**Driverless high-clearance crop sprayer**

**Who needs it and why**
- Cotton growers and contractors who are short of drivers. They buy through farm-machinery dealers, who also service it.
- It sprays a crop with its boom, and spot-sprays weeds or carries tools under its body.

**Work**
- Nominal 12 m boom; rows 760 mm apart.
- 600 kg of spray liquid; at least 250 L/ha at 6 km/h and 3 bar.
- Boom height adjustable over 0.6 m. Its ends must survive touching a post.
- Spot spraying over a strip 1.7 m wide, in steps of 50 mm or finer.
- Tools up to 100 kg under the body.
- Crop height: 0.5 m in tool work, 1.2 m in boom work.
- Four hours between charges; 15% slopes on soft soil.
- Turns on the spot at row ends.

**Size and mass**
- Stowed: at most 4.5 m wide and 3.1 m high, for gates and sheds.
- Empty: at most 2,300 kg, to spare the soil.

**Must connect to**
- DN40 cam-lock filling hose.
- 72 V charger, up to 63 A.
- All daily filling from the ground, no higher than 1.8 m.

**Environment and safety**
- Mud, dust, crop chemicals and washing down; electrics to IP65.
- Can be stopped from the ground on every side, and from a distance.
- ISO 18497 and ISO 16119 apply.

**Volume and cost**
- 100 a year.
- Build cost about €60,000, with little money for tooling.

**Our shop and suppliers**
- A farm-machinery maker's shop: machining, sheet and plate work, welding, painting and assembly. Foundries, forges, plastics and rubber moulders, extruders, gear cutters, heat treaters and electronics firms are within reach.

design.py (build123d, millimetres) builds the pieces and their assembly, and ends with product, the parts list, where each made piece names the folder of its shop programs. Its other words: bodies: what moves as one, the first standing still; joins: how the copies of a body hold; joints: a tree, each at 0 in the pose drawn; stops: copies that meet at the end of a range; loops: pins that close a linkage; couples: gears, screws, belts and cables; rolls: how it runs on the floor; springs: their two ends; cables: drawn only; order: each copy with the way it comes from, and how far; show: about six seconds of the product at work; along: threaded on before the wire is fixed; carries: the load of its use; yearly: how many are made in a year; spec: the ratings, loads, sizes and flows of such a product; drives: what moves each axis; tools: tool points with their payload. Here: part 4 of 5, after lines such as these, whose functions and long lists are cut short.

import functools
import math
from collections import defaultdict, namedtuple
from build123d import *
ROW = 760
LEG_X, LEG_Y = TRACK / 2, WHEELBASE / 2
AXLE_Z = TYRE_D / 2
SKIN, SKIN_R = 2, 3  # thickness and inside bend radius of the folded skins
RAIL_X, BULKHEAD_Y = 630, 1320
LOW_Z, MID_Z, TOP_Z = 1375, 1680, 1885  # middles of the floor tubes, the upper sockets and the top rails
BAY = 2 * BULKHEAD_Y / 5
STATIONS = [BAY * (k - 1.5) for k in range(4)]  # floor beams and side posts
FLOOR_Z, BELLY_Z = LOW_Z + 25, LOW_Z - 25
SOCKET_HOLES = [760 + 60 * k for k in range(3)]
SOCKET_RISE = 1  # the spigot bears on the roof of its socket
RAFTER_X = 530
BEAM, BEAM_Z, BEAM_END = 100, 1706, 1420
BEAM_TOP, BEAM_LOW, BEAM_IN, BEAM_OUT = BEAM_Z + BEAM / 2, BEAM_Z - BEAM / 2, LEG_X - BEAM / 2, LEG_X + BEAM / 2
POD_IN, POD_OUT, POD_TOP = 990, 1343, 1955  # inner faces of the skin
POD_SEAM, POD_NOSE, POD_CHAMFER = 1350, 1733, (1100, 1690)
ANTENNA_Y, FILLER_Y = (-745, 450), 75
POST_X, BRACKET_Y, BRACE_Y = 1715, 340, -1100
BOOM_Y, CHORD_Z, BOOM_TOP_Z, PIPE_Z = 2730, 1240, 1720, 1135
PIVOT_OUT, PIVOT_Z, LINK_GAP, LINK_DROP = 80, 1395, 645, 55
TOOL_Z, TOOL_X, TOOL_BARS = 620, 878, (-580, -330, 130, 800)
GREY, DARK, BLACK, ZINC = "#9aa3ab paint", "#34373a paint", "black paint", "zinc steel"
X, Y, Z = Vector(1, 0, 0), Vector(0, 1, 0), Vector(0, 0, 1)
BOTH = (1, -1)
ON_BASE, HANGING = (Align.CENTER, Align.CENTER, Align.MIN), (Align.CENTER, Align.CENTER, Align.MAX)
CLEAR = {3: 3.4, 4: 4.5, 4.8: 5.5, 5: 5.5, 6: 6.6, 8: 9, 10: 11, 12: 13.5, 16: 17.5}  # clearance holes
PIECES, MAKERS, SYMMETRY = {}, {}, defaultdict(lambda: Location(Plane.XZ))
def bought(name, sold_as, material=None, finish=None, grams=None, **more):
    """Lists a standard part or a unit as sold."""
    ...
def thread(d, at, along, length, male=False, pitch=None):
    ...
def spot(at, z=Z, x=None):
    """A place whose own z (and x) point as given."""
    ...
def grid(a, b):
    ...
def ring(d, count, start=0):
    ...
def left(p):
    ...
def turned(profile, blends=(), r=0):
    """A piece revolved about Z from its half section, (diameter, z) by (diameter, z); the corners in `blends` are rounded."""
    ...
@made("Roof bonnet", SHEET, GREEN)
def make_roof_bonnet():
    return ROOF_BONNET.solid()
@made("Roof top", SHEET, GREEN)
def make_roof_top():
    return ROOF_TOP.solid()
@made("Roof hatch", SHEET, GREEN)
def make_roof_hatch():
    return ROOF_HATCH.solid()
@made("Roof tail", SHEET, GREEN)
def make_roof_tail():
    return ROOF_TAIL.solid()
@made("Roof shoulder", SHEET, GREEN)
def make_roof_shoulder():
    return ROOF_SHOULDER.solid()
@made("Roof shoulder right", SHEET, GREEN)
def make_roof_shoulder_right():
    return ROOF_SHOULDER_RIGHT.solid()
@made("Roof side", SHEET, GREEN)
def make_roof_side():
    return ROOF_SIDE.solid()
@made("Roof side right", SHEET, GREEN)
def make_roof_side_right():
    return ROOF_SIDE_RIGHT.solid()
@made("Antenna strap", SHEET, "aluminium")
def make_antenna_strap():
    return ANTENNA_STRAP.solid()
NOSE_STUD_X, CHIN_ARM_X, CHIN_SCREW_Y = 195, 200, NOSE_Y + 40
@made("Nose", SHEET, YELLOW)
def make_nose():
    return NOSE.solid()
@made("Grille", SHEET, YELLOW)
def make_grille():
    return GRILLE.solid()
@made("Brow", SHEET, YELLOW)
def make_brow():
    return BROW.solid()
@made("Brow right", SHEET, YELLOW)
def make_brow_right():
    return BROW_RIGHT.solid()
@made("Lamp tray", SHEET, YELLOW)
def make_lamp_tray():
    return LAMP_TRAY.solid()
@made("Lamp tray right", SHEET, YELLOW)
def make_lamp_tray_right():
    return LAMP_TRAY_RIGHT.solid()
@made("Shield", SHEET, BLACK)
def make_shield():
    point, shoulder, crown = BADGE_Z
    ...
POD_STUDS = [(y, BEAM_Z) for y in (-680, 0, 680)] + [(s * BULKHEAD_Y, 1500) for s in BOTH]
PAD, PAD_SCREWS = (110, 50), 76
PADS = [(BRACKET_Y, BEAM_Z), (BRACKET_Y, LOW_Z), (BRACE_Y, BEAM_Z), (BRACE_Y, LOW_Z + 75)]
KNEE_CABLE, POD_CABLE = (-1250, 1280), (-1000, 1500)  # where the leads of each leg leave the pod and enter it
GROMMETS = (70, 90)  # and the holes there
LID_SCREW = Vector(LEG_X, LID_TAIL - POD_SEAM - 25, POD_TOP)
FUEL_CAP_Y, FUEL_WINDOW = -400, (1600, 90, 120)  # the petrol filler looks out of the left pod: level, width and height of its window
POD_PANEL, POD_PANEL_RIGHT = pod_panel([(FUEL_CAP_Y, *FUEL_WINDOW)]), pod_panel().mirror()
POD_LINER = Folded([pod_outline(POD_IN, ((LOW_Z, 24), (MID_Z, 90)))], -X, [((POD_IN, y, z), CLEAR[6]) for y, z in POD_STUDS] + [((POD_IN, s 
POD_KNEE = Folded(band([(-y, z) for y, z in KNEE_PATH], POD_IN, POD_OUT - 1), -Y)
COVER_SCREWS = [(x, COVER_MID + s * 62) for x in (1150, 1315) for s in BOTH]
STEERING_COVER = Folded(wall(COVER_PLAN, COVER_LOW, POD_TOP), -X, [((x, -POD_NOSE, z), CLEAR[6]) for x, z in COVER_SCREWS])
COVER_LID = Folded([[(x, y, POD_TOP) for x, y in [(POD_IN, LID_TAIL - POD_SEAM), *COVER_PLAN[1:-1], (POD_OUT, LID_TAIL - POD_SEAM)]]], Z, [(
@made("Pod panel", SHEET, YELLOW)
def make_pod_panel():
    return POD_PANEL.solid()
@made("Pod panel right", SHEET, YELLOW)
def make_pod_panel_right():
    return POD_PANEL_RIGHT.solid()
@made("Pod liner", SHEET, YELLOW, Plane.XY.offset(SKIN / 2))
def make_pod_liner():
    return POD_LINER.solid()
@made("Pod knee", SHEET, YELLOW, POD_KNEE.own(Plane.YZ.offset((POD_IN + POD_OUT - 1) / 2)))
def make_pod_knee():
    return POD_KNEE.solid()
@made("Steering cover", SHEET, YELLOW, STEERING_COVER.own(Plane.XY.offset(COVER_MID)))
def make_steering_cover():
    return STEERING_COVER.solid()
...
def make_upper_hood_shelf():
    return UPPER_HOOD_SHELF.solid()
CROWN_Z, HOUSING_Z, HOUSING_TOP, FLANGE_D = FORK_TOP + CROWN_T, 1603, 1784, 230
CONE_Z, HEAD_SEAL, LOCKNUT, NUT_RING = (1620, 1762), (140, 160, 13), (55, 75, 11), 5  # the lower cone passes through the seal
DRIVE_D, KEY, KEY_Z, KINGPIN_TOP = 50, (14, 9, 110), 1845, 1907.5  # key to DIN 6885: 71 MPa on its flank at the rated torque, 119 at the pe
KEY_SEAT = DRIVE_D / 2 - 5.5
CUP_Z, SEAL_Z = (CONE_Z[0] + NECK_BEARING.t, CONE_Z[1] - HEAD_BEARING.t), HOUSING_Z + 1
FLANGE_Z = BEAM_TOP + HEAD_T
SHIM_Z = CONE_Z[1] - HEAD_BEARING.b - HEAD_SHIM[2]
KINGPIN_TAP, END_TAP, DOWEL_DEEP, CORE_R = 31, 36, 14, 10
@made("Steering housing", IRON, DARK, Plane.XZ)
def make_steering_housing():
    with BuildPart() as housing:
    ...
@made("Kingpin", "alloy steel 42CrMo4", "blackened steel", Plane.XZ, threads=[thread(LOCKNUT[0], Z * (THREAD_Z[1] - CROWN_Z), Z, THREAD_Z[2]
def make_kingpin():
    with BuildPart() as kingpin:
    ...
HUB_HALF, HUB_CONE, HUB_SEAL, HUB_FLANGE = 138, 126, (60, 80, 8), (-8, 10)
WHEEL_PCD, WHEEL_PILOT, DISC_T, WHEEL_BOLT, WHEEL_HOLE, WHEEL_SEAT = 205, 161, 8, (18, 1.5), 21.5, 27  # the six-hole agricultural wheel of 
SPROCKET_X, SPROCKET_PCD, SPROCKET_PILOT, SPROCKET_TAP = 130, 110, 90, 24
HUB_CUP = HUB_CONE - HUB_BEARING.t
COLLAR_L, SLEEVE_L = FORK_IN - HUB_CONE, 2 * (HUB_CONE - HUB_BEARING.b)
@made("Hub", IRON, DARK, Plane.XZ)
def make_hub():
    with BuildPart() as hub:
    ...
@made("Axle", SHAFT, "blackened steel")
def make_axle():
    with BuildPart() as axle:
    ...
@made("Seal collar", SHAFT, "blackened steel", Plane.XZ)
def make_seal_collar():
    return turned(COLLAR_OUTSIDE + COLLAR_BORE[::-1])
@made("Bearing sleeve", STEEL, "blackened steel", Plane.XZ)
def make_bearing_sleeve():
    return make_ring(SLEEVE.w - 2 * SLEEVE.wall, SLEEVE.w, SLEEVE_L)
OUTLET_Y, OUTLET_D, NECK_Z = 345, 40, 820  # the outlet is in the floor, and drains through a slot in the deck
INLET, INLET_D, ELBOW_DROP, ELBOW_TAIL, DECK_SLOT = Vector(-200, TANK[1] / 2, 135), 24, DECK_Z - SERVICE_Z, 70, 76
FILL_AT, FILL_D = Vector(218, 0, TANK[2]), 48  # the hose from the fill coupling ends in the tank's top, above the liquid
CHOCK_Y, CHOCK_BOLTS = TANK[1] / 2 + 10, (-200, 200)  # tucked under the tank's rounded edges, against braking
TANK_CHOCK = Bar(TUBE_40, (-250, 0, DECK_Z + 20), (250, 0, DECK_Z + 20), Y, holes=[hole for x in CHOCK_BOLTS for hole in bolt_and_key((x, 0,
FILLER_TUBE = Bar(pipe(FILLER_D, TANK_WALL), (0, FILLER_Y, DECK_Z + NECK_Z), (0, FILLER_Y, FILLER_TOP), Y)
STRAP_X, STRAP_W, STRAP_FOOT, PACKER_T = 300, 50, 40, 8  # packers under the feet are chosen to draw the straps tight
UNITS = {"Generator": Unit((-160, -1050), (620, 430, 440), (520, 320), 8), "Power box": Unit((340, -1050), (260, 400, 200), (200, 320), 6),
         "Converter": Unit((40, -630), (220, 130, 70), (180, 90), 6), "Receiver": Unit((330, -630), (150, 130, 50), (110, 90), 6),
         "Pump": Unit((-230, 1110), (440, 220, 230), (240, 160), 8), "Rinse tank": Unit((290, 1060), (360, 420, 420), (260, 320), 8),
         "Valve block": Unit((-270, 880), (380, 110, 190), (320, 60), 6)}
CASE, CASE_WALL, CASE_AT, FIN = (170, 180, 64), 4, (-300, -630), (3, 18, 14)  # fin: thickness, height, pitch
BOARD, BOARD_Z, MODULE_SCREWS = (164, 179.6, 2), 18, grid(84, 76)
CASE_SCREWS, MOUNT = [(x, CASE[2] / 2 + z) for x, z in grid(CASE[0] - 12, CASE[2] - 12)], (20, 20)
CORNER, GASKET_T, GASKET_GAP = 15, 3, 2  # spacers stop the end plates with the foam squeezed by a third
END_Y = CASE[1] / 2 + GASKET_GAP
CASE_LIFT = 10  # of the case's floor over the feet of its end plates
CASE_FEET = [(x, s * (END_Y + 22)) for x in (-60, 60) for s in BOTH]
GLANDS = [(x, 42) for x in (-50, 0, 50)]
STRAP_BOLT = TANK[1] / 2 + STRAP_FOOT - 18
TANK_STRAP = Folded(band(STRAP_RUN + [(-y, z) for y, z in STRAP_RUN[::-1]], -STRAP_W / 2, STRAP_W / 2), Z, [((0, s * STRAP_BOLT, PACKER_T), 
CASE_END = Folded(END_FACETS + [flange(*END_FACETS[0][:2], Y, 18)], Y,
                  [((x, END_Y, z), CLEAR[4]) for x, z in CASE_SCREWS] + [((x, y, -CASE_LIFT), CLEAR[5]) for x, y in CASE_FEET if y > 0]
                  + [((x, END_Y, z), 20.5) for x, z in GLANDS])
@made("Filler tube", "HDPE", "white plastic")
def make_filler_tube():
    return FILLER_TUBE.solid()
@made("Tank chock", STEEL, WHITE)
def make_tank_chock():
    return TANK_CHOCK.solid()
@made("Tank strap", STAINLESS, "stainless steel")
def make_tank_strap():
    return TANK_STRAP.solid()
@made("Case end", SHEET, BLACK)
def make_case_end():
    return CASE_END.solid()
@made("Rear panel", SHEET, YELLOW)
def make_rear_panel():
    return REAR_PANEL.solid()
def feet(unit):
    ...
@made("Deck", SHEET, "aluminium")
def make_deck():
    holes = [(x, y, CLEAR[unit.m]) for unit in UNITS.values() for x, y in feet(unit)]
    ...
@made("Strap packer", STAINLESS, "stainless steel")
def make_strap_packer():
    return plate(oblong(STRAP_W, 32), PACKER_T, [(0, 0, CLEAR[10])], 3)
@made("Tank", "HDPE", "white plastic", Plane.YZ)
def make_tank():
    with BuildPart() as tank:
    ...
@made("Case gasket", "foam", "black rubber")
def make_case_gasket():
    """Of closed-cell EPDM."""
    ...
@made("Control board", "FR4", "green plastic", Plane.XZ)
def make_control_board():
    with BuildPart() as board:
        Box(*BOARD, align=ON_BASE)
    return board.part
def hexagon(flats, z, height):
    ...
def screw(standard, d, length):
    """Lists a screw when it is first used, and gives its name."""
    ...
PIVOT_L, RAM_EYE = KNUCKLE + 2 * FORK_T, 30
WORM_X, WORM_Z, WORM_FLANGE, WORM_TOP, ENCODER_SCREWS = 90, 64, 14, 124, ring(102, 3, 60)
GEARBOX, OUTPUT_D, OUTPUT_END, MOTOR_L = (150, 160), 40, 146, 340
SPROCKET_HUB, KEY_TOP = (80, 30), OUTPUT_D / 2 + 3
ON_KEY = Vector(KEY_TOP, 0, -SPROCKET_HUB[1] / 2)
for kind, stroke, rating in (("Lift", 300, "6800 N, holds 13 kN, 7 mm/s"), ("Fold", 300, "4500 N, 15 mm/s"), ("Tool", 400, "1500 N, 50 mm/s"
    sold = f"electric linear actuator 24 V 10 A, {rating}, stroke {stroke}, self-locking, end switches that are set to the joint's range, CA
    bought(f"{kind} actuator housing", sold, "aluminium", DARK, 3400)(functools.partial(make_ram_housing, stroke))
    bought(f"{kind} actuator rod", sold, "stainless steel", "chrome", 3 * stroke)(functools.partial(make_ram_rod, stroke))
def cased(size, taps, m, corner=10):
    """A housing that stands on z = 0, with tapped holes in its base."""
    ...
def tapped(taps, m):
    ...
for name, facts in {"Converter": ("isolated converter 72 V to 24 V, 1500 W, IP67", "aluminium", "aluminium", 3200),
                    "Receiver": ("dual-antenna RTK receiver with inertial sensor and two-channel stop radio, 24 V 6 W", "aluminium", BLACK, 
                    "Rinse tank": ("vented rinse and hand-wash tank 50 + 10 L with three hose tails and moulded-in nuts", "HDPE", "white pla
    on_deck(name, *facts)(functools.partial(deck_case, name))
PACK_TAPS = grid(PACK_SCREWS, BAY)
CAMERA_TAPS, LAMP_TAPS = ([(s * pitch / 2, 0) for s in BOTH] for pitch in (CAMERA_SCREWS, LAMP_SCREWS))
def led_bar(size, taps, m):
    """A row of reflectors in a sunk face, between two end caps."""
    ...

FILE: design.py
bought("Work light", "LED work light 24 V 36 W with two plugs, IP67", "aluminium", BLACK, 1300, threads=tapped(CAMERA_TAPS, 6))(functools.partial(led_bar, WORK_LIGHT, CAMERA_TAPS, 6))
FITTING_TAPS, FOOT_T = [(0, s * FITTING_SCREWS / 2) for s in BOTH], 18


def at_service(name, sold_as, material, finish, grams):
    return bought(name, sold_as, material, finish, grams, threads=tapped(FITTING_TAPS, 6))


def fitting_foot(name):
    """The flange of a unit on the service plate; its Y points up."""
    return cased((FITTINGS[name].width, FITTING_H, FOOT_T), FITTING_TAPS, 6, 8)


def coupling(name, d):
    """A ball valve with its lever, and a cam-lock adapter of that diameter under its cap."""
    with BuildPart() as valve:
        add(fitting_foot(name))
        add(turned([(0, FOOT_T), (d + 10, FOOT_T), (d + 10, 70), (d, 70), (d, 85), (d + 14, 85), (d + 14, 115), (d + 4, 122), (0, 122)]))
        with Locations(spot((0, d / 2, 45), Y)):
            Cylinder(8, 20, align=ON_BASE)
        with Locations((0, d / 2 + 20, 45)):
            Box(FITTINGS[name].width, 6, 18)
        with GridLocations(d + 20, 0, 2, 1), Locations((0, 0, 105)):
            Box(8, 12, 44)  # the cap's cam arms
    return valve.part


at_service("Fill coupling", "cam-lock fill coupling DN40 with ball valve, check valve and cap, on a flange with brass inserts", "PP", "black plastic", 750)(functools.partial(coupling, "Fill coupling", 53))
at_service("Rinse filler", "cam-lock fill coupling DN20 with ball valve and cap, on a flange with brass inserts", "PP", "black plastic", 300)(functools.partial(coupling, "Rinse filler", 32))


@at_service("Wash tap", "hand-wash tap 13 on a flange with brass inserts", "PP", "black plastic", 130)
def make_wash_tap():
    with BuildPart() as tap:
        add(fitting_foot("Wash tap"))
        Cylinder(13, 70, align=ON_BASE)
        with Locations(spot((0, -40, 56), Y)):
            Cylinder(8, 62, align=ON_BASE)  # spout and stem
        with Locations((0, 24, 56)):
            Box(44, 6, 14)
    return tap.part


@at_service("Strainer", "suction strainer 32, 50 mesh, with screw-off bowl, three-way valve for tank, rinse and shut, and brass inserts", "PP", "black plastic", 1200)
def make_strainer():
    with BuildPart() as strainer:
        add(fitting_foot("Strainer"))
        with Locations((0, 0, FOOT_T)):
            Box(FITTINGS["Strainer"].width - 20, 64, 90, align=ON_BASE)
        with Locations(spot((-20, -32, 66), -Y)):
            add(turned([(0, 0), (100, 0), (100, 24), (88, 24), (80, 130), (0, 130)]))  # ring nut and bowl
        with Locations((35, 0, FOOT_T + 90)):
            Box(70, 16, 20, align=ON_BASE)  # the valve's handle
    return strainer.part


@at_service("Charging socket", "charging inlet 72 V 63 A with spring flap, drive-off interlock and brass inserts, IP67", "PA6", "grey plastic", 420)
def make_charging_socket():
    with BuildPart() as socket:
        add(fitting_foot("Charging socket"))
        add(turned([(0, FOOT_T), (66, FOOT_T), (66, 52), (74, 52), (74, 60), (64, 64), (0, 64)]))
        with Locations(spot((0, 38, 54), X)):
            Cylinder(6, 36)  # the flap's hinge
    return socket.part


@at_service("Isolator", "enclosed two-pole rotary switch with padlock handle, reset key and brass inserts, IP65", "PA6", "red plastic", 260)
def make_isolator():
    with BuildPart() as switch:
        add(fitting_foot("Isolator"))
        Box(66, 66, 56, align=ON_BASE)
        Cylinder(26, 62, align=ON_BASE)
        with Locations((0, 0, 62)):
            Box(50, 12, 20, align=ON_BASE)
    return switch.part


FUEL_NECK = spot((FUEL_TANK[0] / 2 - 15, FUEL_CAP_Y - FUEL_TANK_AT.Y, FUEL_TANK[2] - 30), X.rotate(Axis.Y, -35))


@bought("Fuel tank", "petrol tank 12 L with slanted neck, vented cap, outlet cock and moulded-in nuts", "HDPE", "black plastic", 1700, threads=tapped(FUEL_TANK_TAPS, 8))
def make_fuel_tank():
    with BuildPart() as tank:
        add(cased(FUEL_TANK, FUEL_TANK_TAPS, 8, 24))
        with Locations(FUEL_NECK):
            add(turned([(0, 0), (44, 0), (44, 50), (62, 50), (62, 70), (54, 74), (0, 74)]))
    return tank.part


@bought("Camera", "stereo crop camera 24 V 5 W in a sun hood, IP67", "aluminium", "#77838c paint", 1100, threads=tapped(CAMERA_TAPS, 6))
def make_camera():
    with BuildPart() as camera:
        add(cased((CAMERA[0], CAMERA[2], CAMERA[1]), CAMERA_TAPS, 6, 8))
        with BuildSketch(Plane.XY.offset(CAMERA[1])) as window:
            with Locations((0, -14)):
                SlotOverall(84, 20)
        extrude(window.sketch, amount=-10, mode=Mode.SUBTRACT)
    return camera.part


def flanged_box(size, holes, d):
    """An electronics box on a base plate 4 thick, with screw holes beside it."""
    with BuildPart() as case:
        Box(2 * max(x for x, _ in holes) + 20, size[1], 4, align=ON_BASE)
        Box(*size, align=ON_BASE)
        with GridLocations(size[0] / 8, 0, 7, 1), Locations((0, 0, size[2])):
            Box(size[0] / 16, size[1], 10, align=HANGING, mode=Mode.SUBTRACT)  # fins
        with Locations(*holes):
            Cylinder(d / 2, 4, align=ON_BASE, mode=Mode.SUBTRACT)
    return case.part


INVERTER, DRIVER, TOOL_BOX = (165, 150, 80), (145, 84, 55), (195, 110, 100)
bought("Traction controller", "motor controller 72 V, 70 A, 160 A peak, CAN, with brake output, IP67", "aluminium", "aluminium", 2600)(functools.partial(flanged_box, INVERTER, INVERTER_SCREWS, CLEAR[6]))
bought("Steering driver", "servo driver 72 V, 15 A, 40 A peak, CAN, IP65", "aluminium", BLACK, 750)(functools.partial(flanged_box, DRIVER, [(s * DRIVER_SCREWS / 2, 0) for s in BOTH], CLEAR[4]))
bought("Nozzle driver", "16-channel valve driver 24 V 4 A, CAN, IP67", "aluminium", GREY, 1100)(functools.partial(flanged_box, TOOL_BOX, [(s * TOOL_BOX_SCREWS / 2, 0) for s in BOTH], CLEAR[4.8]))
STUD_5_8 = dict(d=15.88, pitch=2.31)  # 5/8 inch, 11 threads: the survey antenna stud
antenna_stud = [thread(at=Vector(), along=-Z, length=18, male=True, **STUD_5_8)]


@bought("Satellite antenna", "multi-band GNSS antenna on a mast with 5/8-11 stud", "ASA", "white plastic", 450, threads=antenna_stud)
def make_satellite_antenna():
    with BuildPart() as antenna:
        with BuildSketch(Plane.XZ) as half:
            with BuildLine():
                Polyline((0, 158), (0, -18), (STUD_5_8["d"] / 2, -18), (STUD_5_8["d"] / 2, 0), (22, 0), (22, 8), (14, 8), (14, 95), (28, 112), (72, 122), (72, 130))
                RadiusArc((72, 130), (0, 158), -110)
            make_face()
        revolve(half.sketch, Axis.Z)
    return antenna.part


def panel_nut(flats, height, d):
    with BuildPart() as nut:
        add(hexagon(flats, 0, height))
        Cylinder(d / 2, height, align=ON_BASE, mode=Mode.SUBTRACT)
    return nut.part


bought("Antenna nut", "thin nut 5/8-11, stainless", "stainless steel", "stainless steel", 20, threads=[thread(at=Vector(), along=Z, length=9, **STUD_5_8)])(functools.partial(panel_nut, 24, 9, STUD_5_8["d"]))
bought("Jam nut M12", "ISO4032 M12")(functools.partial(panel_nut, 18, 10.8, 12))
bought("Gland nut", "hex lock nut M20x1.5, 24 across flats, 3 high", "brass", "nickel", 5, threads=[thread(20, Vector(), Z, 3, pitch=1.5)])(functools.partial(panel_nut, 24, 3, 20))


@bought("Cable gland", "cable gland M20x1.5 for cables of 6 to 12", "PA6", "black plastic", 12, threads=[thread(20, Vector(), -Z, 9, True, 1.5)])
def make_cable_gland():
    return turned([(12, -9), (20, -9), (20, 0), (26, 0), (26, 18), (18, 24), (12, 24)])


STOP_STATION = "emergency stop station 68 x 68, 40 mm head, twist release, 2 NC, with two glands M20, IP65"
STOP_FLOOR, STOP_ENTRY = 2.5, Vector(0, STOP_BOX[1] / 2 + 22, 13.5)  # the mouth of its upper gland


@bought("Stop box", STOP_STATION, "polycarbonate", "#f0c020 plastic", 130)
def make_stop_box():
    with BuildPart() as case:
        with BuildSketch() as base:
            RectangleRounded(*STOP_BOX[:2], 5)
        extrude(base.sketch, amount=STOP_BOX[2])
        fillet(case.edges().group_by(Axis.Z)[-1], 2)
        with Locations(spot(Z * STOP_ENTRY.Z, Y)):
            Cylinder(12, 2 * STOP_ENTRY.Y)
        with Locations(*[(x, y, STOP_BOX[2]) for x, y in STOP_SCREWS]):
            CounterBoreHole(CLEAR[4] / 2, 4, STOP_BOX[2] - STOP_FLOOR)
        with Locations((0, 0, STOP_BOX[2])):
            Cylinder(22 / 2, 10, align=HANGING, mode=Mode.SUBTRACT)
    return case.part


@bought("Stop button", STOP_STATION, "PA6", "red plastic", 35)
def make_stop_button():
    return turned([(d, STOP_BOX[2] + z) for d, z in [(0, -10), (22, -10), (22, 0), (29.5, 0), (29.5, 11), (18, 11), (18, 20), (40, 20), (40, 32), (28, 39), (0, 39)]])


@bought("Case mount", "rubber buffer 20 x 20, tapped M5 at both ends", "rubber", "black rubber", 16, threads=[thread(5, Vector(), Z, 7), thread(5, Z * MOUNT[1], -Z, 7)])
def make_case_mount():
    return turned([(0, 7), (5, 7), (5, 0), (MOUNT[0], 0), (MOUNT[0], MOUNT[1]), (5, MOUNT[1]), (5, MOUNT[1] - 7), (0, MOUNT[1] - 7)])


# ---------------------------------------------------------------- putting it together
# Every machine screw that has no lock nut is set with medium thread locker.
PLACES, BODIES, JOINS, JOINTS, LOOPS, COUPLES, DRIVES, STOPS, SPRINGS = defaultdict(list), defaultdict(list), [], [], [], [], [], [], []


def point(v):
    return [round(c, 3) for c in v]

class Bench:
    """Where copies are put together, step by step. Places are given for the +x side, or the front left corner;
    sx and sy mirror them to the others, and `origin` carries a whole unit to its place."""

    def __init__(self, body, sx=1, sy=1, origin=Location(), steps=None):
        self.body, self.sx, self.sy, self.origin, self.steps = body, sx, sy, origin, [] if steps is None else steps

    def side(self, sx=1, sy=1, body=None):
        return Bench(body or self.body, self.sx * sx, self.sy * sy, self.origin, self.steps)

    def aside(self, body=None):
        return Bench(body or self.body, self.sx, self.sy, self.origin)

    def flip(self, v):
        return Vector(self.sx * v.X, self.sy * v.Y, v.Z)

    def at(self, p):
        return (self.origin * Pos(self.flip(Vector(p)))).position

    def way(self, v):
        return (self.at(v) - self.origin.position).normalized()

    def copy(self, name, place, body=None, **joins):
        frame = Plane(place * SYMMETRY[name])
        frame = Plane(self.flip(frame.origin), x_dir=self.flip(frame.x_dir), z_dir=self.flip(frame.z_dir) * self.sx * self.sy)
        PLACES[name].append(self.origin * Location(frame) * SYMMETRY[name].inverse())
        copy = f"{name}-{len(PLACES[name])}"
        BODIES[body or self.body].append(copy)
        for kind, others in joins.items():
            JOINS.extend([copy, other, kind] for other in ([others] if isinstance(others, str) else others))
        return copy

    def step(self, copies, way, travel, **more):
        self.steps.append({"put": copies, "from": point(self.way(way)), "travel": travel, **more})
        return copies

    def put(self, name, place, way=Z, travel=150, body=None, **joins):
        return self.step([self.copy(name, place, body, **joins)], way, travel)[0]

    def weld(self, name, bar, way, *others, shift=Vector(), travel=150):
        return self.put(name, Pos(shift) * getattr(bar, "place", bar), way, travel, weld=others)

    def fit(self, name, points, way, travel=None):
        """Screws, nuts or washers whose own z points to where they come from."""
        return self.step([self.copy(name, spot(p, way)) for p in points], way, travel or 40)

    def screws(self, standard, d, length, points, way):
        return self.fit(screw(standard, d, length), points, way, length + 5)

    def mount(self, name, group, way, travel):
        self.steps.append({"group": name, "steps": group.steps})
        self.step(["@" + name], way, travel)


def joint(name, kind, on, moves, at, axis, span=None, **more):
    JOINTS.append({"name": name, "type": kind, "on": on, "moves": moves, "at": point(at), "axis": point(axis), **({"range": span} if span else {}), **more})


SIDES = {1: "left", -1: "right"}
CORNERS = {(sx, sy): f"{end} {SIDES[sx]}" for sy, end in ((1, "front"), (-1, "rear")) for sx in SIDES}


def put_handed(bench, name, sheet, way, travel, **joins):
    """The piece as drawn or its right-hand twin, whichever that corner takes."""
    twin = bench.sx * bench.sy < 0
    turned_bench = Bench(bench.body, bench.sy, bench.sy, bench.origin, bench.steps)
    return turned_bench.put(name + " right" * twin, (sheet.mirror() if twin else sheet).place, left(way) if twin else way, travel, **joins)


def weld_stud(bench, name, bar, at, way, other):
    return bench.weld(name, spot(at, way) * bar.place, way, other)


TANK_STOPS = {}


def weld_frame(b):
    low, top, posts = {1: b.weld("Floor socket", FLOOR_SOCKET, Z)}, {}, {}
    rails = {sx: b.side(sx).weld("Frame rail", FRAME_RAIL, Z, low[1]) for sx in BOTH}
    low[-1] = b.side(1, -1).weld("Floor socket", FLOOR_SOCKET, -Y, *rails.values())
    beams = [b.weld("Floor beam", FLOOR_BEAM, Z, *rails.values(), shift=Y * y) for y in STATIONS]
    for (x, y), beam in zip(DECK_SCREWS, beams * 2):
        b.weld("Screw lug", Pos(x, y, FLOOR_Z - LUG_T / 2), Z, beam)
    for sy in BOTH:
        for sx in BOTH:
            c = b.side(sx, sy)
            posts[sx, sy] = c.weld("Frame post", FRAME_POST, Z, low[sy])
            posts[sx, sy, 0] = c.weld("Frame post", FRAME_POST, Z, low[sy], shift=X * (RAFTER_X - RAIL_X))
        top[sy] = b.side(1, sy).weld("Top beam", TOP_BEAM, Z, *[post for key, post in posts.items() if key[1] == sy])
    for sx in BOTH:
        for z in PANEL_SCREWS:
            b.side(sx).weld("Screw lug", spot((PANEL_SCREW_X, BULKHEAD_Y + 25 - LUG_T / 2, z), Y), Y, posts[sx, -1, 0])
    for sx, sy in CORNERS:
        c = b.side(sx, sy)
        post = c.weld("Socket post", SOCKET_POST, Z, low[sy])
        upper = c.weld("Upper socket", UPPER_SOCKET, -Y, post, posts[sx, sy])
        c.weld("Socket strut", SOCKET_STRUT, -Y, upper, low[sy])
        cap = c.weld("Top beam cap", spot((RAIL_OUT + BEAM_CAP_T / 2, -BULKHEAD_Y, TOP_BEAM_Z), X), X, top[sy])
        c.weld("Socket stay", SOCKET_STAY, -Y, upper, cap)
    for sx in BOTH:
        s = b.side(sx)
        uprights = [s.weld("Frame post", FRAME_POST, Z, rails[sx], shift=Y * (y + BULKHEAD_Y)) for y in STATIONS]
        rail = s.weld("Frame rail", FRAME_RAIL, Z, *top.values(), *uprights, shift=Z * (TOP_Z - LOW_Z))
        for sy, bay in ((1, 0), (1, 1), (-1, 0), (-1, 1)):
            s.side(1, sy).weld("Frame brace", FRAME_BRACE, X, rails[sx], rail, shift=Y * BAY * bay)
        for k in (1, 2):
            TANK_STOPS[sx, k] = s.weld("Tank stop", TANK_STOP, Z, beams[k], shift=Y * STATIONS[k])
        for y, post in zip(STATIONS[:2], uprights):
            s.weld("Pack arm", PACK_ARM, X, post, shift=Y * y)
        stands = s.weld("Front roof post", FRONT_ROOF_POST, Z, top[1]), s.weld("Rear roof post", REAR_ROOF_POST, Z, top[-1])
        rafters = s.weld("Front rafter", FRONT_RAFTER, Z, stands[0]), s.weld("Rear rafter", REAR_RAFTER, Z, stands[1])
        s.weld("Ridge rafter", RIDGE_RAFTER, X, *rafters)
        s.weld("Chin arm", CHIN_ARM, -Y, low[1])
        weld_stud(s, "Nose stud", NOSE_STUD, (NOSE_STUD_X, -BULKHEAD_Y - 25, TOP_Z), -Y, top[1])
        s.weld("Row camera hanger", spot((CAMERAS[1][0], -BULKHEAD_Y - 27.5, CAMERAS[1][1]), -Y), -Y, low[1])
        s.weld("Corner gusset", spot((RAIL_X, -BULKHEAD_Y - 25 - GUSSET_T / 2, LOW_Z), -Y), -Y, low[1], posts[sx, 1], posts[sx, 1, 0])
        s.weld("Tool ram tab", spot((TOOL_RAM_X, TOOL_BARS[2], TOOL_RAM_Z[1]), -Y), X, rails[sx])
    b.weld("Nose camera hanger", spot((0, -BULKHEAD_Y - 27.5, CAMERAS[0][1]), -Y), -Y, low[1])
    towers, hangers = {}, {}
    for k in (2, 3):
        along = Y * STATIONS[k]
        for sx in BOTH:
            s = b.side(sx)
            towers[sx, k] = s.weld("Tower post", TOWER_POST, -Z, s.weld("Tower arm", TOWER_ARM, X, rails[sx], shift=along), shift=along)
            hangers[sx, k] = s.weld("Tower hanger", TOWER_HANGER, -Z, beams[k], shift=along)
        tie = b.weld("Tower tie", TOWER_TIE, -Z, *[part[sx, k] for sx in BOTH for part in (towers, hangers)], shift=along) if k == 3 else None
        for sx in BOTH:
            foot = tie or b.side(sx).weld("Tower foot", TOWER_FOOT, -Z, towers[sx, k], hangers[sx, k], shift=along)
            b.side(sx).weld("Tower brace", TOWER_BRACE, -Y, foot, hangers[sx, k], shift=along)
    for sx in BOTH:
        s = b.side(sx)
        s.weld("Tower stay", TOWER_STAY, X, s.weld("Tower sill", TOWER_SILL, -Z, towers[sx, 2], towers[sx, 3]), towers[sx, 3])
        s.weld("Guide plate", spot((GUIDE_X - GUIDE_SHIM - GUIDE_T / 2, GUIDE_Y, sum(CARRIAGE_Z) / 2), X, Z), X, towers[sx, 2])


CASE_ORIGIN = Vector(*CASE_AT, DECK_Z + MOUNT[1] + CASE_LIFT)


def fit_controller(b):
    c = Bench("chassis", origin=Pos(CASE_ORIGIN))
    c.put("Controller case", Location())
    c.put("Vision module", spot(Z * (CASE[2] - CASE_WALL), -Z), Y, 200)
    c.fit("Seal washer", [(x, y, CASE[2]) for x, y in MODULE_SCREWS], Z)
    c.screws("ISO4762", 3, 10, [(x, y, CASE[2] + 1) for x, y in MODULE_SCREWS], Z)
    c.put("Control board", Pos(0, 0, BOARD_Z), Y, 200)
    for s in BOTH:
        end = c.side(s, s).aside()
        end.put("Case end", CASE_END.place)
        end.fit("Cable gland", [(x, END_Y + SKIN, z) for x, z in GLANDS], Y)
        end.fit("Gland nut", [(x, END_Y, z) for x, z in GLANDS], -Y)
        c.side(s, s).fit("Case gasket", [(0, END_Y - GASKET_GAP / 2, CASE[2] / 2)], Y)
        c.side(s, s).fit("Case spacer", [(x, CASE[1] / 2, z) for x, z in CASE_SCREWS], Y)
        c.side(s, s).mount(f"case end {s + 2}", end, Y, 40)
        c.side(s, s).screws("ISO4762", 4, 12, [(x, END_Y + SKIN, z) for x, z in CASE_SCREWS], Y)
    c.fit("Case mount", [(x, y, -CASE_LIFT) for x, y in CASE_FEET], -Z)
    c.screws("ISO7380", 5, 8, [(x, y, SKIN - CASE_LIFT) for x, y in CASE_FEET], Z)
    b.mount("controller", c, Z, 1400)
    b.screws("ISO4762", 5, 10, [(CASE_AT[0] + x, CASE_AT[1] + y, FLOOR_Z) for x, y in CASE_FEET], -Z)


def fit_deck(b):
    b.put("Deck", Pos(0, 0, FLOOR_Z + DECK_T / 2), Y, 2800)
    b.screws("ISO7380", 6, 16, [(x, y, DECK_Z) for x, y in DECK_SCREWS], Z)
    for (sx, k), stop in TANK_STOPS.items():
        b.side(sx).put("Tank pad", spot((DECK_HALF + 6, STATIONS[k], FLOOR_Z + 105), -X), -X, 20, glue=stop)
    for s in BOTH:
        b.put("Tank chock", Pos(0, FILLER_Y + s * CHOCK_Y, 0) * TANK_CHOCK.place)
    bolts = [(x, FILLER_Y + s * CHOCK_Y) for x in CHOCK_BOLTS for s in BOTH]
    b.fit(screw("ISO4762", 8, 20), [(x, y, DECK_Z + 2) for x, y in bolts], Z, 70)
    b.fit("Lock nut M8", [(x, y, FLOOR_Z) for x, y in bolts], -Z)
    g = b.aside()
    tank = g.put("Tank", Pos(0, FILLER_Y, DECK_Z))
    filler = g.weld("Filler tube", FILLER_TUBE, Z, tank)  # hot-plate butt weld
    g.put("Tank outlet", Pos(0, FILLER_Y + OUTLET_Y, DECK_Z), -Z, 30, weld=tank)
    g.put("Fill inlet", Pos(FILL_AT + Vector(0, FILLER_Y, DECK_Z)), Z, 30, weld=tank)
    g.put("Tank inlet", spot(INLET + Vector(0, FILLER_Y, DECK_Z), Y), Y, 30, weld=tank)
    b.mount("tank", g, Z, 1400)
    bolts = [(x, FILLER_Y + y) for x, y in grid(2 * STRAP_X, 2 * STRAP_BOLT)]
    b.fit("Strap packer", [(x, y, DECK_Z + PACKER_T / 2) for x, y in bolts], Z)
    for s in BOTH:
        b.put("Tank strap", Pos(s * STRAP_X, FILLER_Y, DECK_Z) * TANK_STRAP.place, Z, 1400)
    b.fit("Strap packer", [(x, y, DECK_Z + 1.5 * PACKER_T + SKIN) for x, y in bolts], Z)
    b.screws("ISO4762", 10, 40, [(x, y, DECK_Z + 2 * PACKER_T + SKIN) for x, y in bolts], Z)
    b.fit("Lock nut M10", [(x, y, FLOOR_Z) for x, y in bolts], -Z)
    for name, unit in UNITS.items():
        b.put(name, Pos(*unit.at, DECK_Z), Z, 1400)
        b.screws("ISO4762", unit.m, {6: 16, 8: 20}[unit.m], [(x, y, FLOOR_Z) for x, y in feet(unit)], -Z)
    fit_controller(b)
    for sx in BOTH:
        s = b.side(sx)
        s.put("Battery pack", Pos(PACK_AT), X, 400)
        s.fit(screw("ISO4762", 10, 20), [PACK_AT + Vector(x, y, -3) for x, y in PACK_TAPS], -Z, 70)
    for x, z in [CAMERAS[0], CAMERAS[1], (-CAMERAS[1][0], CAMERAS[1][1])]:
        b.put("Camera", spot((x, -BULKHEAD_Y - 30, z), -Y), -Y)
        b.screws("ISO4762", 6, 16, [(x + u, -BULKHEAD_Y - 25, z) for u, _ in CAMERA_TAPS], Y)
    for s in BOTH:
        b.put("Work light", spot((s * CAMERAS[1][0], -BULKHEAD_Y - 30, WORK_LIGHT_Z), -Y), -Y)
        b.screws("ISO4762", 6, 16, [(s * CAMERAS[1][0] + u, -BULKHEAD_Y - 25, WORK_LIGHT_Z) for u, _ in CAMERA_TAPS], Y)
    return filler

def fit_service_point(g):
    for name, fitting in FITTINGS.items():
        g.put(name, spot((SERVICE_X + SERVICE_T, fitting.y, SERVICE_Z), X), X)
        g.screws("ISO4762", 6, 16, fitting_screws(fitting), -X)
    g.put("Fuel tank", Pos(FUEL_TANK_AT), X, 250)
    g.screws("ISO4762", 8, 20, [FUEL_TANK_AT + Vector(x, y, -SERVICE_T) for x, y in FUEL_TANK_TAPS], -Z)


def fit_side_beam(b):
    g = b.aside()
    beam = g.weld("Side beam", SIDE_BEAM, Z)
    posts = [g.side(1, sy).weld("Beam post", BEAM_POST, -Z, beam) for sy in BOTH]
    sill = g.weld("Beam sill", BEAM_SILL, -Z, *posts)
    hangers = {y: g.weld("Beam hanger", BEAM_HANGER, X, beam, sill, shift=Y * y) for y in (BRACKET_Y, BRACE_Y)}
    for sy, post in zip(BOTH, posts):
        c, axis = g.side(1, sy), Vector(LEG_X, -LEG_Y, 0)
        spigots = [g.weld("Track spigot", TRACK_SPIGOT, -X, other, shift=Vector(0, (1 - sy) * BULKHEAD_Y, z)) for z, other in ((LOW_Z, post), (MID_Z, beam))]
        cheeks = [c.weld("Spigot cheek", spot((BEAM_IN, s * (SPIGOT.w + SPIGOT_CHEEK_T) / 2 - BULKHEAD_Y, BEAM_LOW), -Y), Y * s, spigots[1], beam, post) for s in BOTH]
        bulkhead = c.weld("Head bulkhead", spot((LEG_X, -BEAM_END - HEAD_WEB_T / 2, BEAM_Z), -Y), -Y, beam)
        plates = (c.weld("Head plate", Pos(axis + Z * (BEAM_TOP + HEAD_T / 2)), Z, beam, bulkhead, *cheeks),
                  c.weld("Head floor", Pos(axis + Z * (BEAM_LOW - HEAD_LOW_T / 2)), -Z, beam, bulkhead))
        for s in BOTH:
            c.weld("Head web", spot(axis + Vector(s * HEAD_WEB_X, 40, BEAM_Z), X), X * s, *plates, bulkhead)
        c.weld("Cover bracket", spot((LEG_X, 4 - POD_NOSE, BEAM_Z), -Y), -Y, *plates)
        weld_stud(c, "Lid stud", LID_STUD, (LID_SCREW.X, LID_SCREW.Y, BEAM_TOP), Z, beam)
    for y, z in PADS:
        stub = g.weld("Beam stub", BEAM_STUB, X, {BEAM_Z: beam, LOW_Z: sill}.get(z, hangers[y]), shift=Vector(0, y, z))
        g.weld("Beam pad", spot((PAD_X - PAD_T / 2, y, z), X), X, stub)
    for (y, z), other in zip(POD_STUDS, [beam] * 3 + posts[::-1]):
        weld_stud(g, "Outer stud", OUTER_STUD, (BEAM_OUT, y, z), X, other)
        weld_stud(g, "Inner stud", INNER_STUD, (BEAM_IN, y, z), -X, other)
    if b.sx > 0:
        g.weld("Service plate", SERVICE_PLATE, X, sill, travel=250)
        fit_service_point(g)
    liner = g.aside()
    panel = liner.put("Pod liner", POD_LINER.place)
    for sy in BOTH:
        liner.side(1, sy).weld("Pod knee", POD_KNEE, X, panel)
    liner.fit(f"Grommet {GROMMETS[1]}", [(POD_IN, s * POD_CABLE[0], POD_CABLE[1]) for s in BOTH], -X, 15)
    g.mount(f"{SIDES[b.sx]} pod liner", liner, -X, 700)
    g.screws("ISO7380", 6, 12, [(POD_IN - SKIN, y, z) for y, z in POD_STUDS], -X)
    for s in BOTH:
        g.put("Steering driver", spot((LEG_X, s * DRIVER_Y, BEAM_TOP), Z, Y), Z, 250)
        g.screws("ISO4762", 4, 10, [(LEG_X, s * DRIVER_Y + k * DRIVER_SCREWS / 2, BEAM_TOP + 4) for k in BOTH], Z)
    b.mount(f"{SIDES[b.sx]} side beam", g, X, 400)
    for sy in BOTH:
        bolts = [Vector(x, -BULKHEAD_Y, z + SOCKET_RISE) for x in SOCKET_HOLES[::2] for z in (LOW_Z, MID_Z)]
        b.side(1, sy).fit("Track pin", [p - Y * 25 for p in bolts], -Y, 70)
        b.side(1, sy).fit("Washer M10", [p + Y * 25 for p in bolts], Y)
        b.side(1, sy).fit("Lock nut M10", [p + Y * 27 for p in bolts], Y)


def taper(bench, where, at, way, housing, inner_body):
    """A taper roller bearing whose cup is pressed to its seat at `at`, and whose cone is laid in it; the shaft slides through."""
    place = spot(at, way)
    bench.step([bench.copy(f"{where} bearing outer ring", place, press=housing), bench.copy(f"{where} bearing inner ring", place, inner_body)], way, 80)


def along_axle(x, z=AXLE_Z, sign=1):
    return spot((x, 0, z), X * sign, Y * sign)


def build_wheel(g, leg, wheel):
    w = g.aside(wheel)
    hub = w.put("Hub", along_axle(0))
    taper(w, "Hub", (HUB_CUP, 0, AXLE_Z), X, hub, leg)
    w.put("Bearing sleeve", along_axle(-SLEEVE_L / 2), -X, 270, leg)
    taper(w, "Hub", (-HUB_CUP, 0, AXLE_Z), -X, hub, leg)
    for s in BOTH:
        w.put("Hub seal", along_axle(s * (HUB_HALF - 1), sign=-s), X * s, 30, press=hub)
    w.put("Axle", along_axle(0), X, 360, leg)
    for s in BOTH:
        w.put("Seal collar", along_axle(s * HUB_CONE, sign=s), X * s, 60, leg)
    sprocket = w.put("Hub sprocket", along_axle(SPROCKET_X), X, 60)
    w.screws("ISO4762", 12, 35, [(SPROCKET_X + TOOTH_W, y, AXLE_Z + z) for y, z in ring(SPROCKET_PCD, 6)], X)
    tyre = w.step([w.copy(name, along_axle(0)) for name in ("Rim", "Tyre")], -X, 280)[1]
    w.fit("Wheel bolt", [(HUB_FLANGE[0] - DISC_T, y, AXLE_Z + z) for y, z in ring(WHEEL_PCD, 6)], -X)
    g.mount(wheel, w, -Z, 600)
    for s in BOTH:
        face = Vector(s * (FORK_IN + FORK_PLATE_T), 0, AXLE_Z)
        g.fit("End washer", [face], X * s)
        g.screws("ISO4017", 16, 30, [face + X * s * 5], X * s)
    return sprocket, tyre


def clinch(g, sheet, screws):
    for s in BOTH:
        g.step([g.copy("Clinch nut", spot((s * LAP_IN, y, z), X * -s), press=sheet) for y, z in screws], X * -s, 10)


def fit_shroud(g, corner, out):
    """`out` is the side of the leg that faces away from the body."""
    for name, s in (("Outer shroud", out), ("Inner shroud", -out)):
        u = g.aside()
        panel = u.put(name, spot((s * (SHROUD_IN + SKIN / 2), 0, 0), X))
        for p, face in SHIN_SCREWS:
            u.side(s).weld("Shin lug", spot(p - face * LUG_T / 2, face), -X, panel, travel=40)
        g.mount(f"{corner} {name.lower()}", u, X * s, 60)
        g.screws("ISO7380", 6, 8, [(s * (SHROUD_IN + SKIN), y, z) for y, z in FORK_SCREWS], X * s)
    toe, heel = g.aside(), g.aside()
    cheeks = toe.put("Toe cheeks", TOE_CHEEKS.place)
    toe.weld("Toe cap", TOE_CAP, Z, cheeks)
    clinch(toe, cheeks, TOE_SCREWS)
    for s in BOTH:
        toe.side(s).put("Skirt", spot(SKIRT_AT - CHEEK_OUT * SKIRT_T / 2, CHEEK_OUT, Z.cross(CHEEK_OUT)), -Z, 100)
        toe.side(s).screws("ISO7380", 6, 16, [p + CHEEK_OUT * SKIN for p in SKIRT_SCREWS], CHEEK_OUT)
        toe.side(s).fit("Washer M6", [p - CHEEK_OUT * SKIRT_T for p in SKIRT_SCREWS], -CHEEK_OUT, 15)
        toe.side(s).fit("Lock nut M6", [p - CHEEK_OUT * (SKIRT_T + 1.6) for p in SKIRT_SCREWS], -CHEEK_OUT, 15)
    cheeks = heel.put("Heel cheeks", HEEL_CHEEKS.place)
    back = heel.weld("Heel", HEEL, Z, heel.weld("Heel cap", HEEL_CAP, Z, cheeks))
    clinch(heel, cheeks, HEEL_SCREWS[:2])
    clinch(heel, back, HEEL_SCREWS[2:])
    g.mount(f"{corner} toe", toe, -Y, 200)
    g.mount(f"{corner} heel", heel, Y, 500)
    for s in BOTH:
        g.screws("ISO7380", 5, 8, [(s * (SHROUD_IN + SKIN), y, z) for y, z in TOE_SCREWS + HEEL_SCREWS], X * s)
    g.put("Shin", SHIN.place, -Y, 400)
    for screws in (SHIN_SCREWS[:2], SHIN_SCREWS[2:]):
        g.screws("ISO7380", 6, 12, [side(p + face * SKIN) for p, face in screws for side in (Vector, left)], screws[0][1])
    put_handed(g.side(out), "Hood", HOOD, -Y, 400)
    g.put("Hood cover", HOOD_COVER.place, HOOD_OUT, 20)
    g.screws("TAPPING", 4.8, 16, [p + HOOD_OUT * 2 * SKIN for p in HOOD_SCREWS], HOOD_OUT)


LEGS, TYRES = {}, []


def fit_leg(b, sx, sy):
    """All four legs are alike but for hood and side panels; the rear ones are turned half round."""
    corner = CORNERS[sx, sy]
    leg, wheel, shaft = (f"{corner} {part}" for part in ("leg", "wheel", "drive shaft"))
    here = LEGS[sx, sy] = Bench("chassis", origin=Pos(sx * LEG_X, -sy * LEG_Y, 0) * Rot(0, 0, 90 - 90 * sy), steps=b.steps)
    h, neck, head = here.aside(), spot(Z * CUP_Z[0], -Z), spot(Z * CUP_Z[1], Z)
    housing = h.put("Steering housing", Pos(0, 0, FLANGE_Z))
    h.put("Neck bearing outer ring", neck, -Z, 80, press=housing)
    h.put("Head seal", Pos(0, 0, SEAL_Z), -Z, 30, press=housing)
    taper(h, "Head", Z * CUP_Z[1], Z, housing, leg)
    here.mount(f"{corner} steering head", h, Z, 350)
    here.screws("ISO4762", 12, 30, [(x, y, HOUSING_TOP) for x, y in HEAD_SCREWS if x > 1], Z)

    g = here.aside(leg)
    web = g.put("Fork web", spot((0, WEB_Y - WEB_T / 2, DRIVE_Z), -Y))
    skins = g.weld("Fork rib", FORK_RIB, -X, web), g.weld("Chain case", CHAIN_CASE, X, web)
    forks = g.weld("Fork plate", FORK_PLATE, -X, web, skins[0]), g.weld("Chain plate", CHAIN_PLATE, X, web, skins[1])
    g.weld("Jack bar", JACK_BAR, Y, *skins, travel=250)
    tie = g.weld("Fork tie", spot((0, FORK_BACK - WEB_T, FORK_TOP - TIE_H / 2), -Y), Y, *forks)
    g.weld("Fork crown", Pos(0, 0, FORK_TOP + CROWN_T / 2), Z, web, tie, *forks)
    for name, shelf in (("Lower hood shelf", LOWER_HOOD_SHELF), ("Upper hood shelf", UPPER_HOOD_SHELF)):
        g.weld(name, shelf, -Y, web)
    k = g.aside()
    kingpin = k.put("Kingpin", Pos(0, 0, CROWN_Z))
    k.put("Neck bearing inner ring", neck, Z, 300, press=kingpin)
    k.put("Head shim", Pos(0, 0, SHIM_Z), Z, 200)
    k.put("Dowel", Pos(KINGPIN_PCD / 2, 0, CROWN_Z + DOWEL_DEEP - DOWEL[1]), -Z, 30, press=kingpin)
    g.mount(f"{corner} kingpin", k, Z, 40)
    for x, y in KINGPIN_BOLTS:
        g.steps.append({"put": [g.copy(screw("ISO4762", 16, 40), spot((x, y, FORK_TOP), -Z))], "path": [point(-Z * 120), point(g.way(Y) * 200)]})
    g.fit(f"Grommet {GROMMETS[1]}", [(0, SHELF_HOLE_Y, (HOOD_SHELVES[0] - HOOD_OUT * SKIN).Z)], Z, 15)
    g.screws("ISO4017", 12, 100, [(JACK_X, 0, DRIVE_Z - GEARBOX[1] / 2 - 100)], -Z)
    g.fit("Jam nut M12", [(JACK_X, 0, JACK_Z + JACK_T / 2)], Z, 70)
    d = g.aside()
    case, _, output = d.step([d.copy("Traction reducer", Pos(0, 0, DRIVE_Z)), d.copy("Traction motor", Pos(0, 0, DRIVE_Z)), d.copy("Traction output", along_axle(0, DRIVE_Z), shaft)], Z, 100)
    pinion = d.put("Motor sprocket", along_axle(SPROCKET_X, DRIVE_Z), X, 60, shaft)
    d.put(screw("ISO4026", 8, 12), spot((SPROCKET_X + ON_KEY.Z, KEY_TOP + 12, DRIVE_Z), Y), Y, 20, shaft)
    g.mount(f"{corner} drive", d, Y, 300)
    g.fit("Washer M10", [(x, WEB_Y - WEB_T, DRIVE_Z + z) for x, z in DRIVE_SCREWS], -Y)
    g.screws("ISO4017", 10, 25, [(x, WEB_Y - WEB_T - 2, DRIVE_Z + z) for x, z in DRIVE_SCREWS], -Y)
    inverter = g.copy("Traction controller", spot((0, WEB_Y - WEB_T, INVERTER_Z), -Y))
    g.steps.append({"put": [inverter], "path": [point(g.way(-Y) * 10), point(g.way(X) * 300)]})
    g.screws("ISO4762", 6, 10, [(x, WEB_Y - WEB_T - 4, INVERTER_Z + z) for x, z in INVERTER_SCREWS], -Y)
    sprocket, tyre = build_wheel(g, leg, wheel)
    chain = g.copy("Chain", along_axle(SPROCKET_X))
    g.steps.append({"put": [chain], "in_place": "wound"})
    g.put("Chain pan", CHAIN_PAN.place, -Z, 250)
    for p, out in PAN_SCREWS:
        g.screws("TAPPING", 4.8, 13, [p + out * 2 * SKIN], out)
    g.put("Chain cap", CHAIN_CAP.place, Y, 300)
    g.screws("TAPPING", 4.8, 13, [p + out * 2 * SKIN for p, out in CAP_SCREWS], CASE_BACK)
    fit_shroud(g, corner, sx * sy)
    here.mount(leg, g, -Z, 400)

    top = here.side(body=leg)
    top.put("Nut ring", Pos(0, 0, CONE_Z[1]), Z, 200)
    top.put("Kingpin nut", Pos(0, 0, CONE_Z[1] + NUT_RING), Z, 200)
    top.put("Kingpin key", spot((KEY_SEAT, 0, KEY_Z), X, Z), X, 30)
    parts = [here.copy(f"Steering {part}", Pos(0, 0, HOUSING_TOP), leg if part == "output" else None) for part in ("reducer", "output", "motor")]
    here.step(parts, Z, 250)
    here.screws("ISO4762", 12, 45, [(x, y, HOUSING_TOP + WORM_FLANGE) for x, y in HEAD_SCREWS if x < 1], Z)
    top.fit("End washer", [Z * KINGPIN_TOP], Z)
    end_bolt = top.screws("ISO4017", 16, 30, [Z * (KINGPIN_TOP + 5)], Z)
    top.put("Encoder magnet", Pos(0, 0, KINGPIN_TOP + 15), Z, 20, glue=end_bolt)
    here.put("Steering encoder", Pos(0, 0, HOUSING_TOP + WORM_TOP), Z, 60)
    here.screws("ISO4762", 5, 12, [(x, y, HOUSING_TOP + WORM_TOP + 5) for x, y in ENCODER_SCREWS], Z)

    joint(f"{corner} steering", "hinge", "chassis", leg, here.at(Z * CONE_Z[0]), Z, [-90, 90])
    joint(wheel, "hinge", leg, wheel, here.at(Z * AXLE_Z), X)
    joint(shaft, "hinge", leg, shaft, here.at(Z * DRIVE_Z), X)
    COUPLES.append({"follows": shaft, "drive": wheel, "between": [pinion, sprocket], "belt": chain})
    # 2.4 N m x 600 x 0.45 at the kingpin; 12.7 N m x 62.5 x 0.95 at the wheel
    DRIVES.append({"joint": f"{corner} steering", "by": parts[:2], "rated": 600, "peak": 1000, "speed": 30, "brake": True})
    DRIVES.append({"joint": wheel, "by": [case, output], "rated": 750, "peak": 1500, "speed": 288, "brake": True})
    TYRES.append([wheel, tyre])


def close_pod(b):
    put_handed(b, "Pod panel", POD_PANEL, X, 400)
    b.screws("ISO7380", 6, 12, [(POD_OUT + SKIN, y, z) for y, z in POD_STUDS], X)
    b.fit(f"Grommet {GROMMETS[0]}", [(POD_OUT, s * KNEE_CABLE[0], KNEE_CABLE[1]) for s in BOTH], X, 15)
    for sy in BOTH:
        c = b.side(1, sy)
        g = c.aside()
        g.weld("Cover lid", COVER_LID, Z, g.put("Steering cover", STEERING_COVER.place))
        c.mount(f"{CORNERS[b.sx, sy]} steering cover", g, -Y, 450)
        c.screws("ISO7380", 6, 12, [(x, -POD_NOSE - SKIN, z) for x, z in COVER_SCREWS], -Y)
        c.screws("ISO7380", 6, 12, [LID_SCREW + Z * SKIN], Z)


def ram(b, kind, base, tip, pin, motor, bodies, way, travel):
    """An actuator between two tabs, with its pins; gives its housing and its rod."""
    along = (tip - base).normalized()
    across = pin.cross(along) * -math.copysign(1, pin.cross(along).dot(motor))
    pair = [b.copy(f"{kind} actuator {part}", spot(at, along, across), body) for part, at, body in zip(("housing", "rod"), (base, tip), bodies)]
    b.step(pair, way, travel)
    for at, body in zip((base, tip), bodies):
        end = b.side(body=body)
        end.fit("Ram pin", [at + pin * RAM_EYE / 2], pin, 50)
        end.fit("Washer M8", [at - pin * RAM_EYE / 2], -pin, 20)
        end.fit("Lock nut M8", [at - pin * (RAM_EYE / 2 + 1.6)], -pin, 20)
    return pair


def swinging_ram(b, kind, base, tip, pin, motor, on, moves, way):
    barrel, piston = (f"{SIDES[b.sx]} {kind.lower()} {part}" for part in ("barrel", "rod"))
    pair = ram(b, kind, base, tip, pin, motor, (barrel, piston), way, 70)
    joint(barrel, "hinge", on, barrel, b.at(base), b.way(pin), [-25, 25])  # the loop moves it through less than this
    joint(piston, "slide", barrel, piston, b.at(tip), b.way(tip - base), [round(500 - (tip - base).length, 1), round(800 - (tip - base).length, 1)])
    LOOPS.append({"between": [piston, moves], "at": point(b.at(tip)), "axis": point(b.way(pin))})
    return pair


def fit_tool(b):
    t = b.aside("tool frame")
    bars = [t.weld("Tool front bar", TOOL_FRONT_BAR, Z, shift=Y * TOOL_BARS[0])]
    sides = [t.side(sx).weld("Tool side", TOOL_SIDE, X, bars[0]) for sx in BOTH]
    bars += [t.weld(name, bar, Z, *sides, shift=Y * y) for name, bar, y in zip(("Tool box bar", "Tool bar", "Tool bar"), (TOOL_BOX_BAR, TOOL_BAR, TOOL_BAR), TOOL_BARS[1:])]
    t.weld("Portal bar", PORTAL_BAR, Z, *[t.side(sx).weld("Portal post", PORTAL_POST, Z, bars[0]) for sx in BOTH])
    for sx, side in zip(BOTH, sides):
        foot = t.side(sx).weld("Mast foot", Pos(TOOL_X, GUIDE_Y, TOOL_Z + 20 + MAST_FOOT_T / 2), Z, side)
        t.side(sx).weld("Tool mast", TOOL_MAST, Z, foot)
        t.side(sx).weld("Tool tab", spot((TOOL_RAM_X, TOOL_BARS[2], TOOL_RAM_Z[0]), -Y), Z, bars[2])
    for sx in BOTH:
        s, face = t.side(sx), TOOL_X - MAST_T / 2
        s.step([s.copy("Guide rail", spot((face, GUIDE_Y, sum(RAIL_Z) / 2), -X, Z))] + [s.copy("Guide carriage", spot((face, GUIDE_Y, z), -X, Z), "chassis") for z in CARRIAGE_Z], -X, 60)
        s.screws("ISO4762", 5, 20, [(face - 9, GUIDE_Y, z) for z in RAIL_SCREWS], -X)
    t.put("Spray bar", SPRAY_BAR.place, -Z)
    t.fit(screw("ISO4762", 8, 20), [(x, TOOL_BARS[0], TOOL_Z - 17) for x in SPRAY_BAR_SCREWS], Z, 70)
    t.fit("Lock nut M8", [(x, TOOL_BARS[0], TOOL_Z - 20 - SPRAY_BAR_T) for x in SPRAY_BAR_SCREWS], -Z)
    t.step([t.copy("Valve bank", spot((x, SPRAY_BAR_Y - SPRAY_BAR_T, VALVE_Z), Z, -X)) for x in VALVE_BLOCKS], -Y, 100)
    t.screws("ISO4762", 5, 16, [(x + s * VALVE_SCREWS / 2, SPRAY_BAR_Y, VALVE_Z) for x in VALVE_BLOCKS for s in BOTH], Y)
    t.fit("Nozzle driver", [(x, TOOL_BARS[1], TOOL_Z + 20) for x in TOOL_BOXES], Z, 150)
    t.screws("TAPPING", 4.8, 16, [(x + s * TOOL_BOX_SCREWS / 2, TOOL_BARS[1], TOOL_Z + 24) for x in TOOL_BOXES for s in BOTH], Z)
    b.mount("tool frame", t, -Z, 700)
    for sx in BOTH:
        s = b.side(sx)
        s.put("Guide shim", spot((GUIDE_X - GUIDE_SHIM / 2, GUIDE_Y, sum(CARRIAGE_Z) / 2), X, Z), -Y, 90)
        s.screws("ISO4762", 6, 16, [(GUIDE_X - GUIDE_SHIM - GUIDE_T, GUIDE_Y + v, z + u) for z in CARRIAGE_Z for u, v in grid(*CARRIAGE_HOLES)], -X)
        pair = ram(s, "Tool", *[Vector(TOOL_RAM_X, TOOL_BARS[2], z) for z in TOOL_RAM_Z[::-1]], -Y, X, ("chassis", "tool frame"), X, 100)
    joint("tool lift", "slide", "chassis", "tool frame", Vector(GUIDE_X, GUIDE_Y, sum(CARRIAGE_Z) / 2), Z, [-260, 140])
    DRIVES.append({"joint": "tool lift", "by": pair, "rated": 3000, "peak": 3000, "speed": 50, "brake": True})


def link_lugs(s, pivot, way, post):
    return [[s.weld("Link lug", spot(pivot + X * k * (KNUCKLE + FORK_T) / 2 + Z * rise, X, way), X * k, post) for k in BOTH] for rise in (0, LINK_GAP)]


def upright(at, out):
    """A place that faces that way, with its own Y up."""
    return spot(at, out, Z.cross(out))


def weld_stop_plate(g, at, out, post):
    g.weld("Stop plate", upright(at + out * STOP_PLATE_T / 2, out), out, post)


def fit_stop(g, at, out):
    place = upright(at + out * STOP_PLATE_T, out)
    g.step([g.copy(name, place) for name in ("Stop box", "Stop button")], out, 60)
    g.fit(screw("ISO4762", 4, 8), [(place * Pos(x, y, STOP_FLOOR)).position for x, y in STOP_SCREWS], out, 70)


def fit_bracket(b):
    g = b.aside()
    post = g.weld("Lift post", LIFT_POST, Z)
    lugs = link_lugs(g, PIVOT, Y, post)
    g.weld("Ram tab", spot(LIFT_RAM[0], X, Y), Y, post)
    struts = g.weld("Bracket foot", BRACKET_FOOT, -X, lugs[0][1]), g.weld("Bracket top", BRACKET_TOP, -X, lugs[1][1]), g.weld("Bracket strut", BRACKET_STRUT, Y, post)
    chords = [g.weld("Brace chord", BRACE_CHORD, -Y, post, shift=Z * rise) for rise in (0, BRACE_Z - LOW_Z)]
    inner = {BRACKET_Y: g.weld("Bracket post", BRACKET_POST, -X, *struts, shift=Y * BRACKET_Y), BRACE_Y: g.weld("Bracket post", BRACKET_POST, -Y, *chords, shift=Y * BRACE_Y)}
    bracing = [g.weld(name, bar, X, *chords) for name, bar in (("Brace post", BRACE_POST), ("Brace strut", BRACE_STRUT), ("Brace tie", BRACE_TIE))]
    for y, z in PADS:
        g.weld("Bracket pad", spot((PAD_X + 4, y, z), X), -X, inner[y])
    weld_stop_plate(g, *STOP_FRONT, inner[BRACE_Y])
    weld_stop_plate(g, *STOP_FLANK, bracing[0])
    b.mount(f"{SIDES[b.sx]} bracket", g, X, 200)
    b.fit(screw("ISO4762", 10, 20), [(PAD_X + 8, y + s * PAD_SCREWS / 2, z) for y, z in PADS for s in BOTH], X, 100)
    for stop in (STOP_FRONT, STOP_FLANK):
        fit_stop(b, *stop)


def bushes(bosses, length=BOSS_L, shimmed=False):
    for boss, s, at, axis in bosses:
        for k in BOTH:
            s.put("Bush", spot(at + axis * k * length / 2, axis * k), axis * k, 30, press=boss)
            if shimmed:
                s.fit("Link shim", [at + axis * k * (length / 2 + BUSH_FLANGE)], axis * k)


def pin(b, at, axis):
    b.fit("Pivot pin", [at + axis * PIVOT_L / 2], axis, 110)
    b.fit("Washer M16", [at - axis * PIVOT_L / 2], -axis, 35)
    b.fit("Lock nut M16", [at - axis * (PIVOT_L / 2 + 3)], -axis, 35)


def weld_link(s, name, bar, boss, rise, *others):
    link = s.weld(name, bar, X, *others, shift=Z * rise)
    return link, [(s.weld(boss, spot(p + Z * rise, X), X, link), s, p + Z * rise, X) for p in (PIVOT, BOOM_PIVOT)]


def knuckle(s, at, toward, post, boss="Pivot boss"):
    """Two ears and a boss, welded on a post that lies that way from the hinge."""
    ears = [s.weld("Hinge ear", spot(at + Z * k * EAR_Z, Z, -toward), -toward, post) for k in BOTH]
    return s.weld(boss, Pos(at), Z, *ears), s, at, Z


def hang_pipe(s, name, bar):
    """A spray pipe is dressed with its nozzles, then laid in its hooks."""
    g, (start, end) = s.aside(), PIPE_RUNS[name]
    tube = g.put(name, bar.place)
    adapters = {}
    for x in outlets(name)[::-1]:
        between_rows = round(2 * x / ROW) % 2
        body = g.put("Drop adapter" if between_rows else "Row nozzle", Pos(x, BOOM_Y, PIPE_Z), -X, round(x - start + 40), clamp=tube)
        if between_rows:
            adapters[x] = body
    g.put("Hose tail", spot((start, BOOM_Y, PIPE_Z), -X), -X, 30, crimp=tube)
    g.put("Pipe cap", spot((end, BOOM_Y, PIPE_Z), X), X, 30, crimp=tube)
    for x, adapter in adapters.items():
        drop = g.put("Drop tube", Pos(x, 0, 0) * DROP_TUBE.place, -Z, 40, clamp=adapter)
        g.put("Twin nozzle", Pos(x, BOOM_Y, NOZZLE_Z[0]), -Z, 280, clamp=drop)
        g.put("End nozzle", Pos(x, BOOM_Y, NOZZLE_Z[1]), -Z, 30, crimp=drop)
    s.mount(f"{s.body} pipe", g, Y, 80)
    s.screws("ISO4026", 5, 12, [(x, BOOM_Y, PIPE_Z - PIPE_D / 2 - 12) for x in HANGERS[name]], -Z)


def hooks(s, name, chord):
    for x in HANGERS[name]:
        s.weld("Pipe hanger", spot((x, BOOM_Y, PIPE_Z), X), -Z, chord)
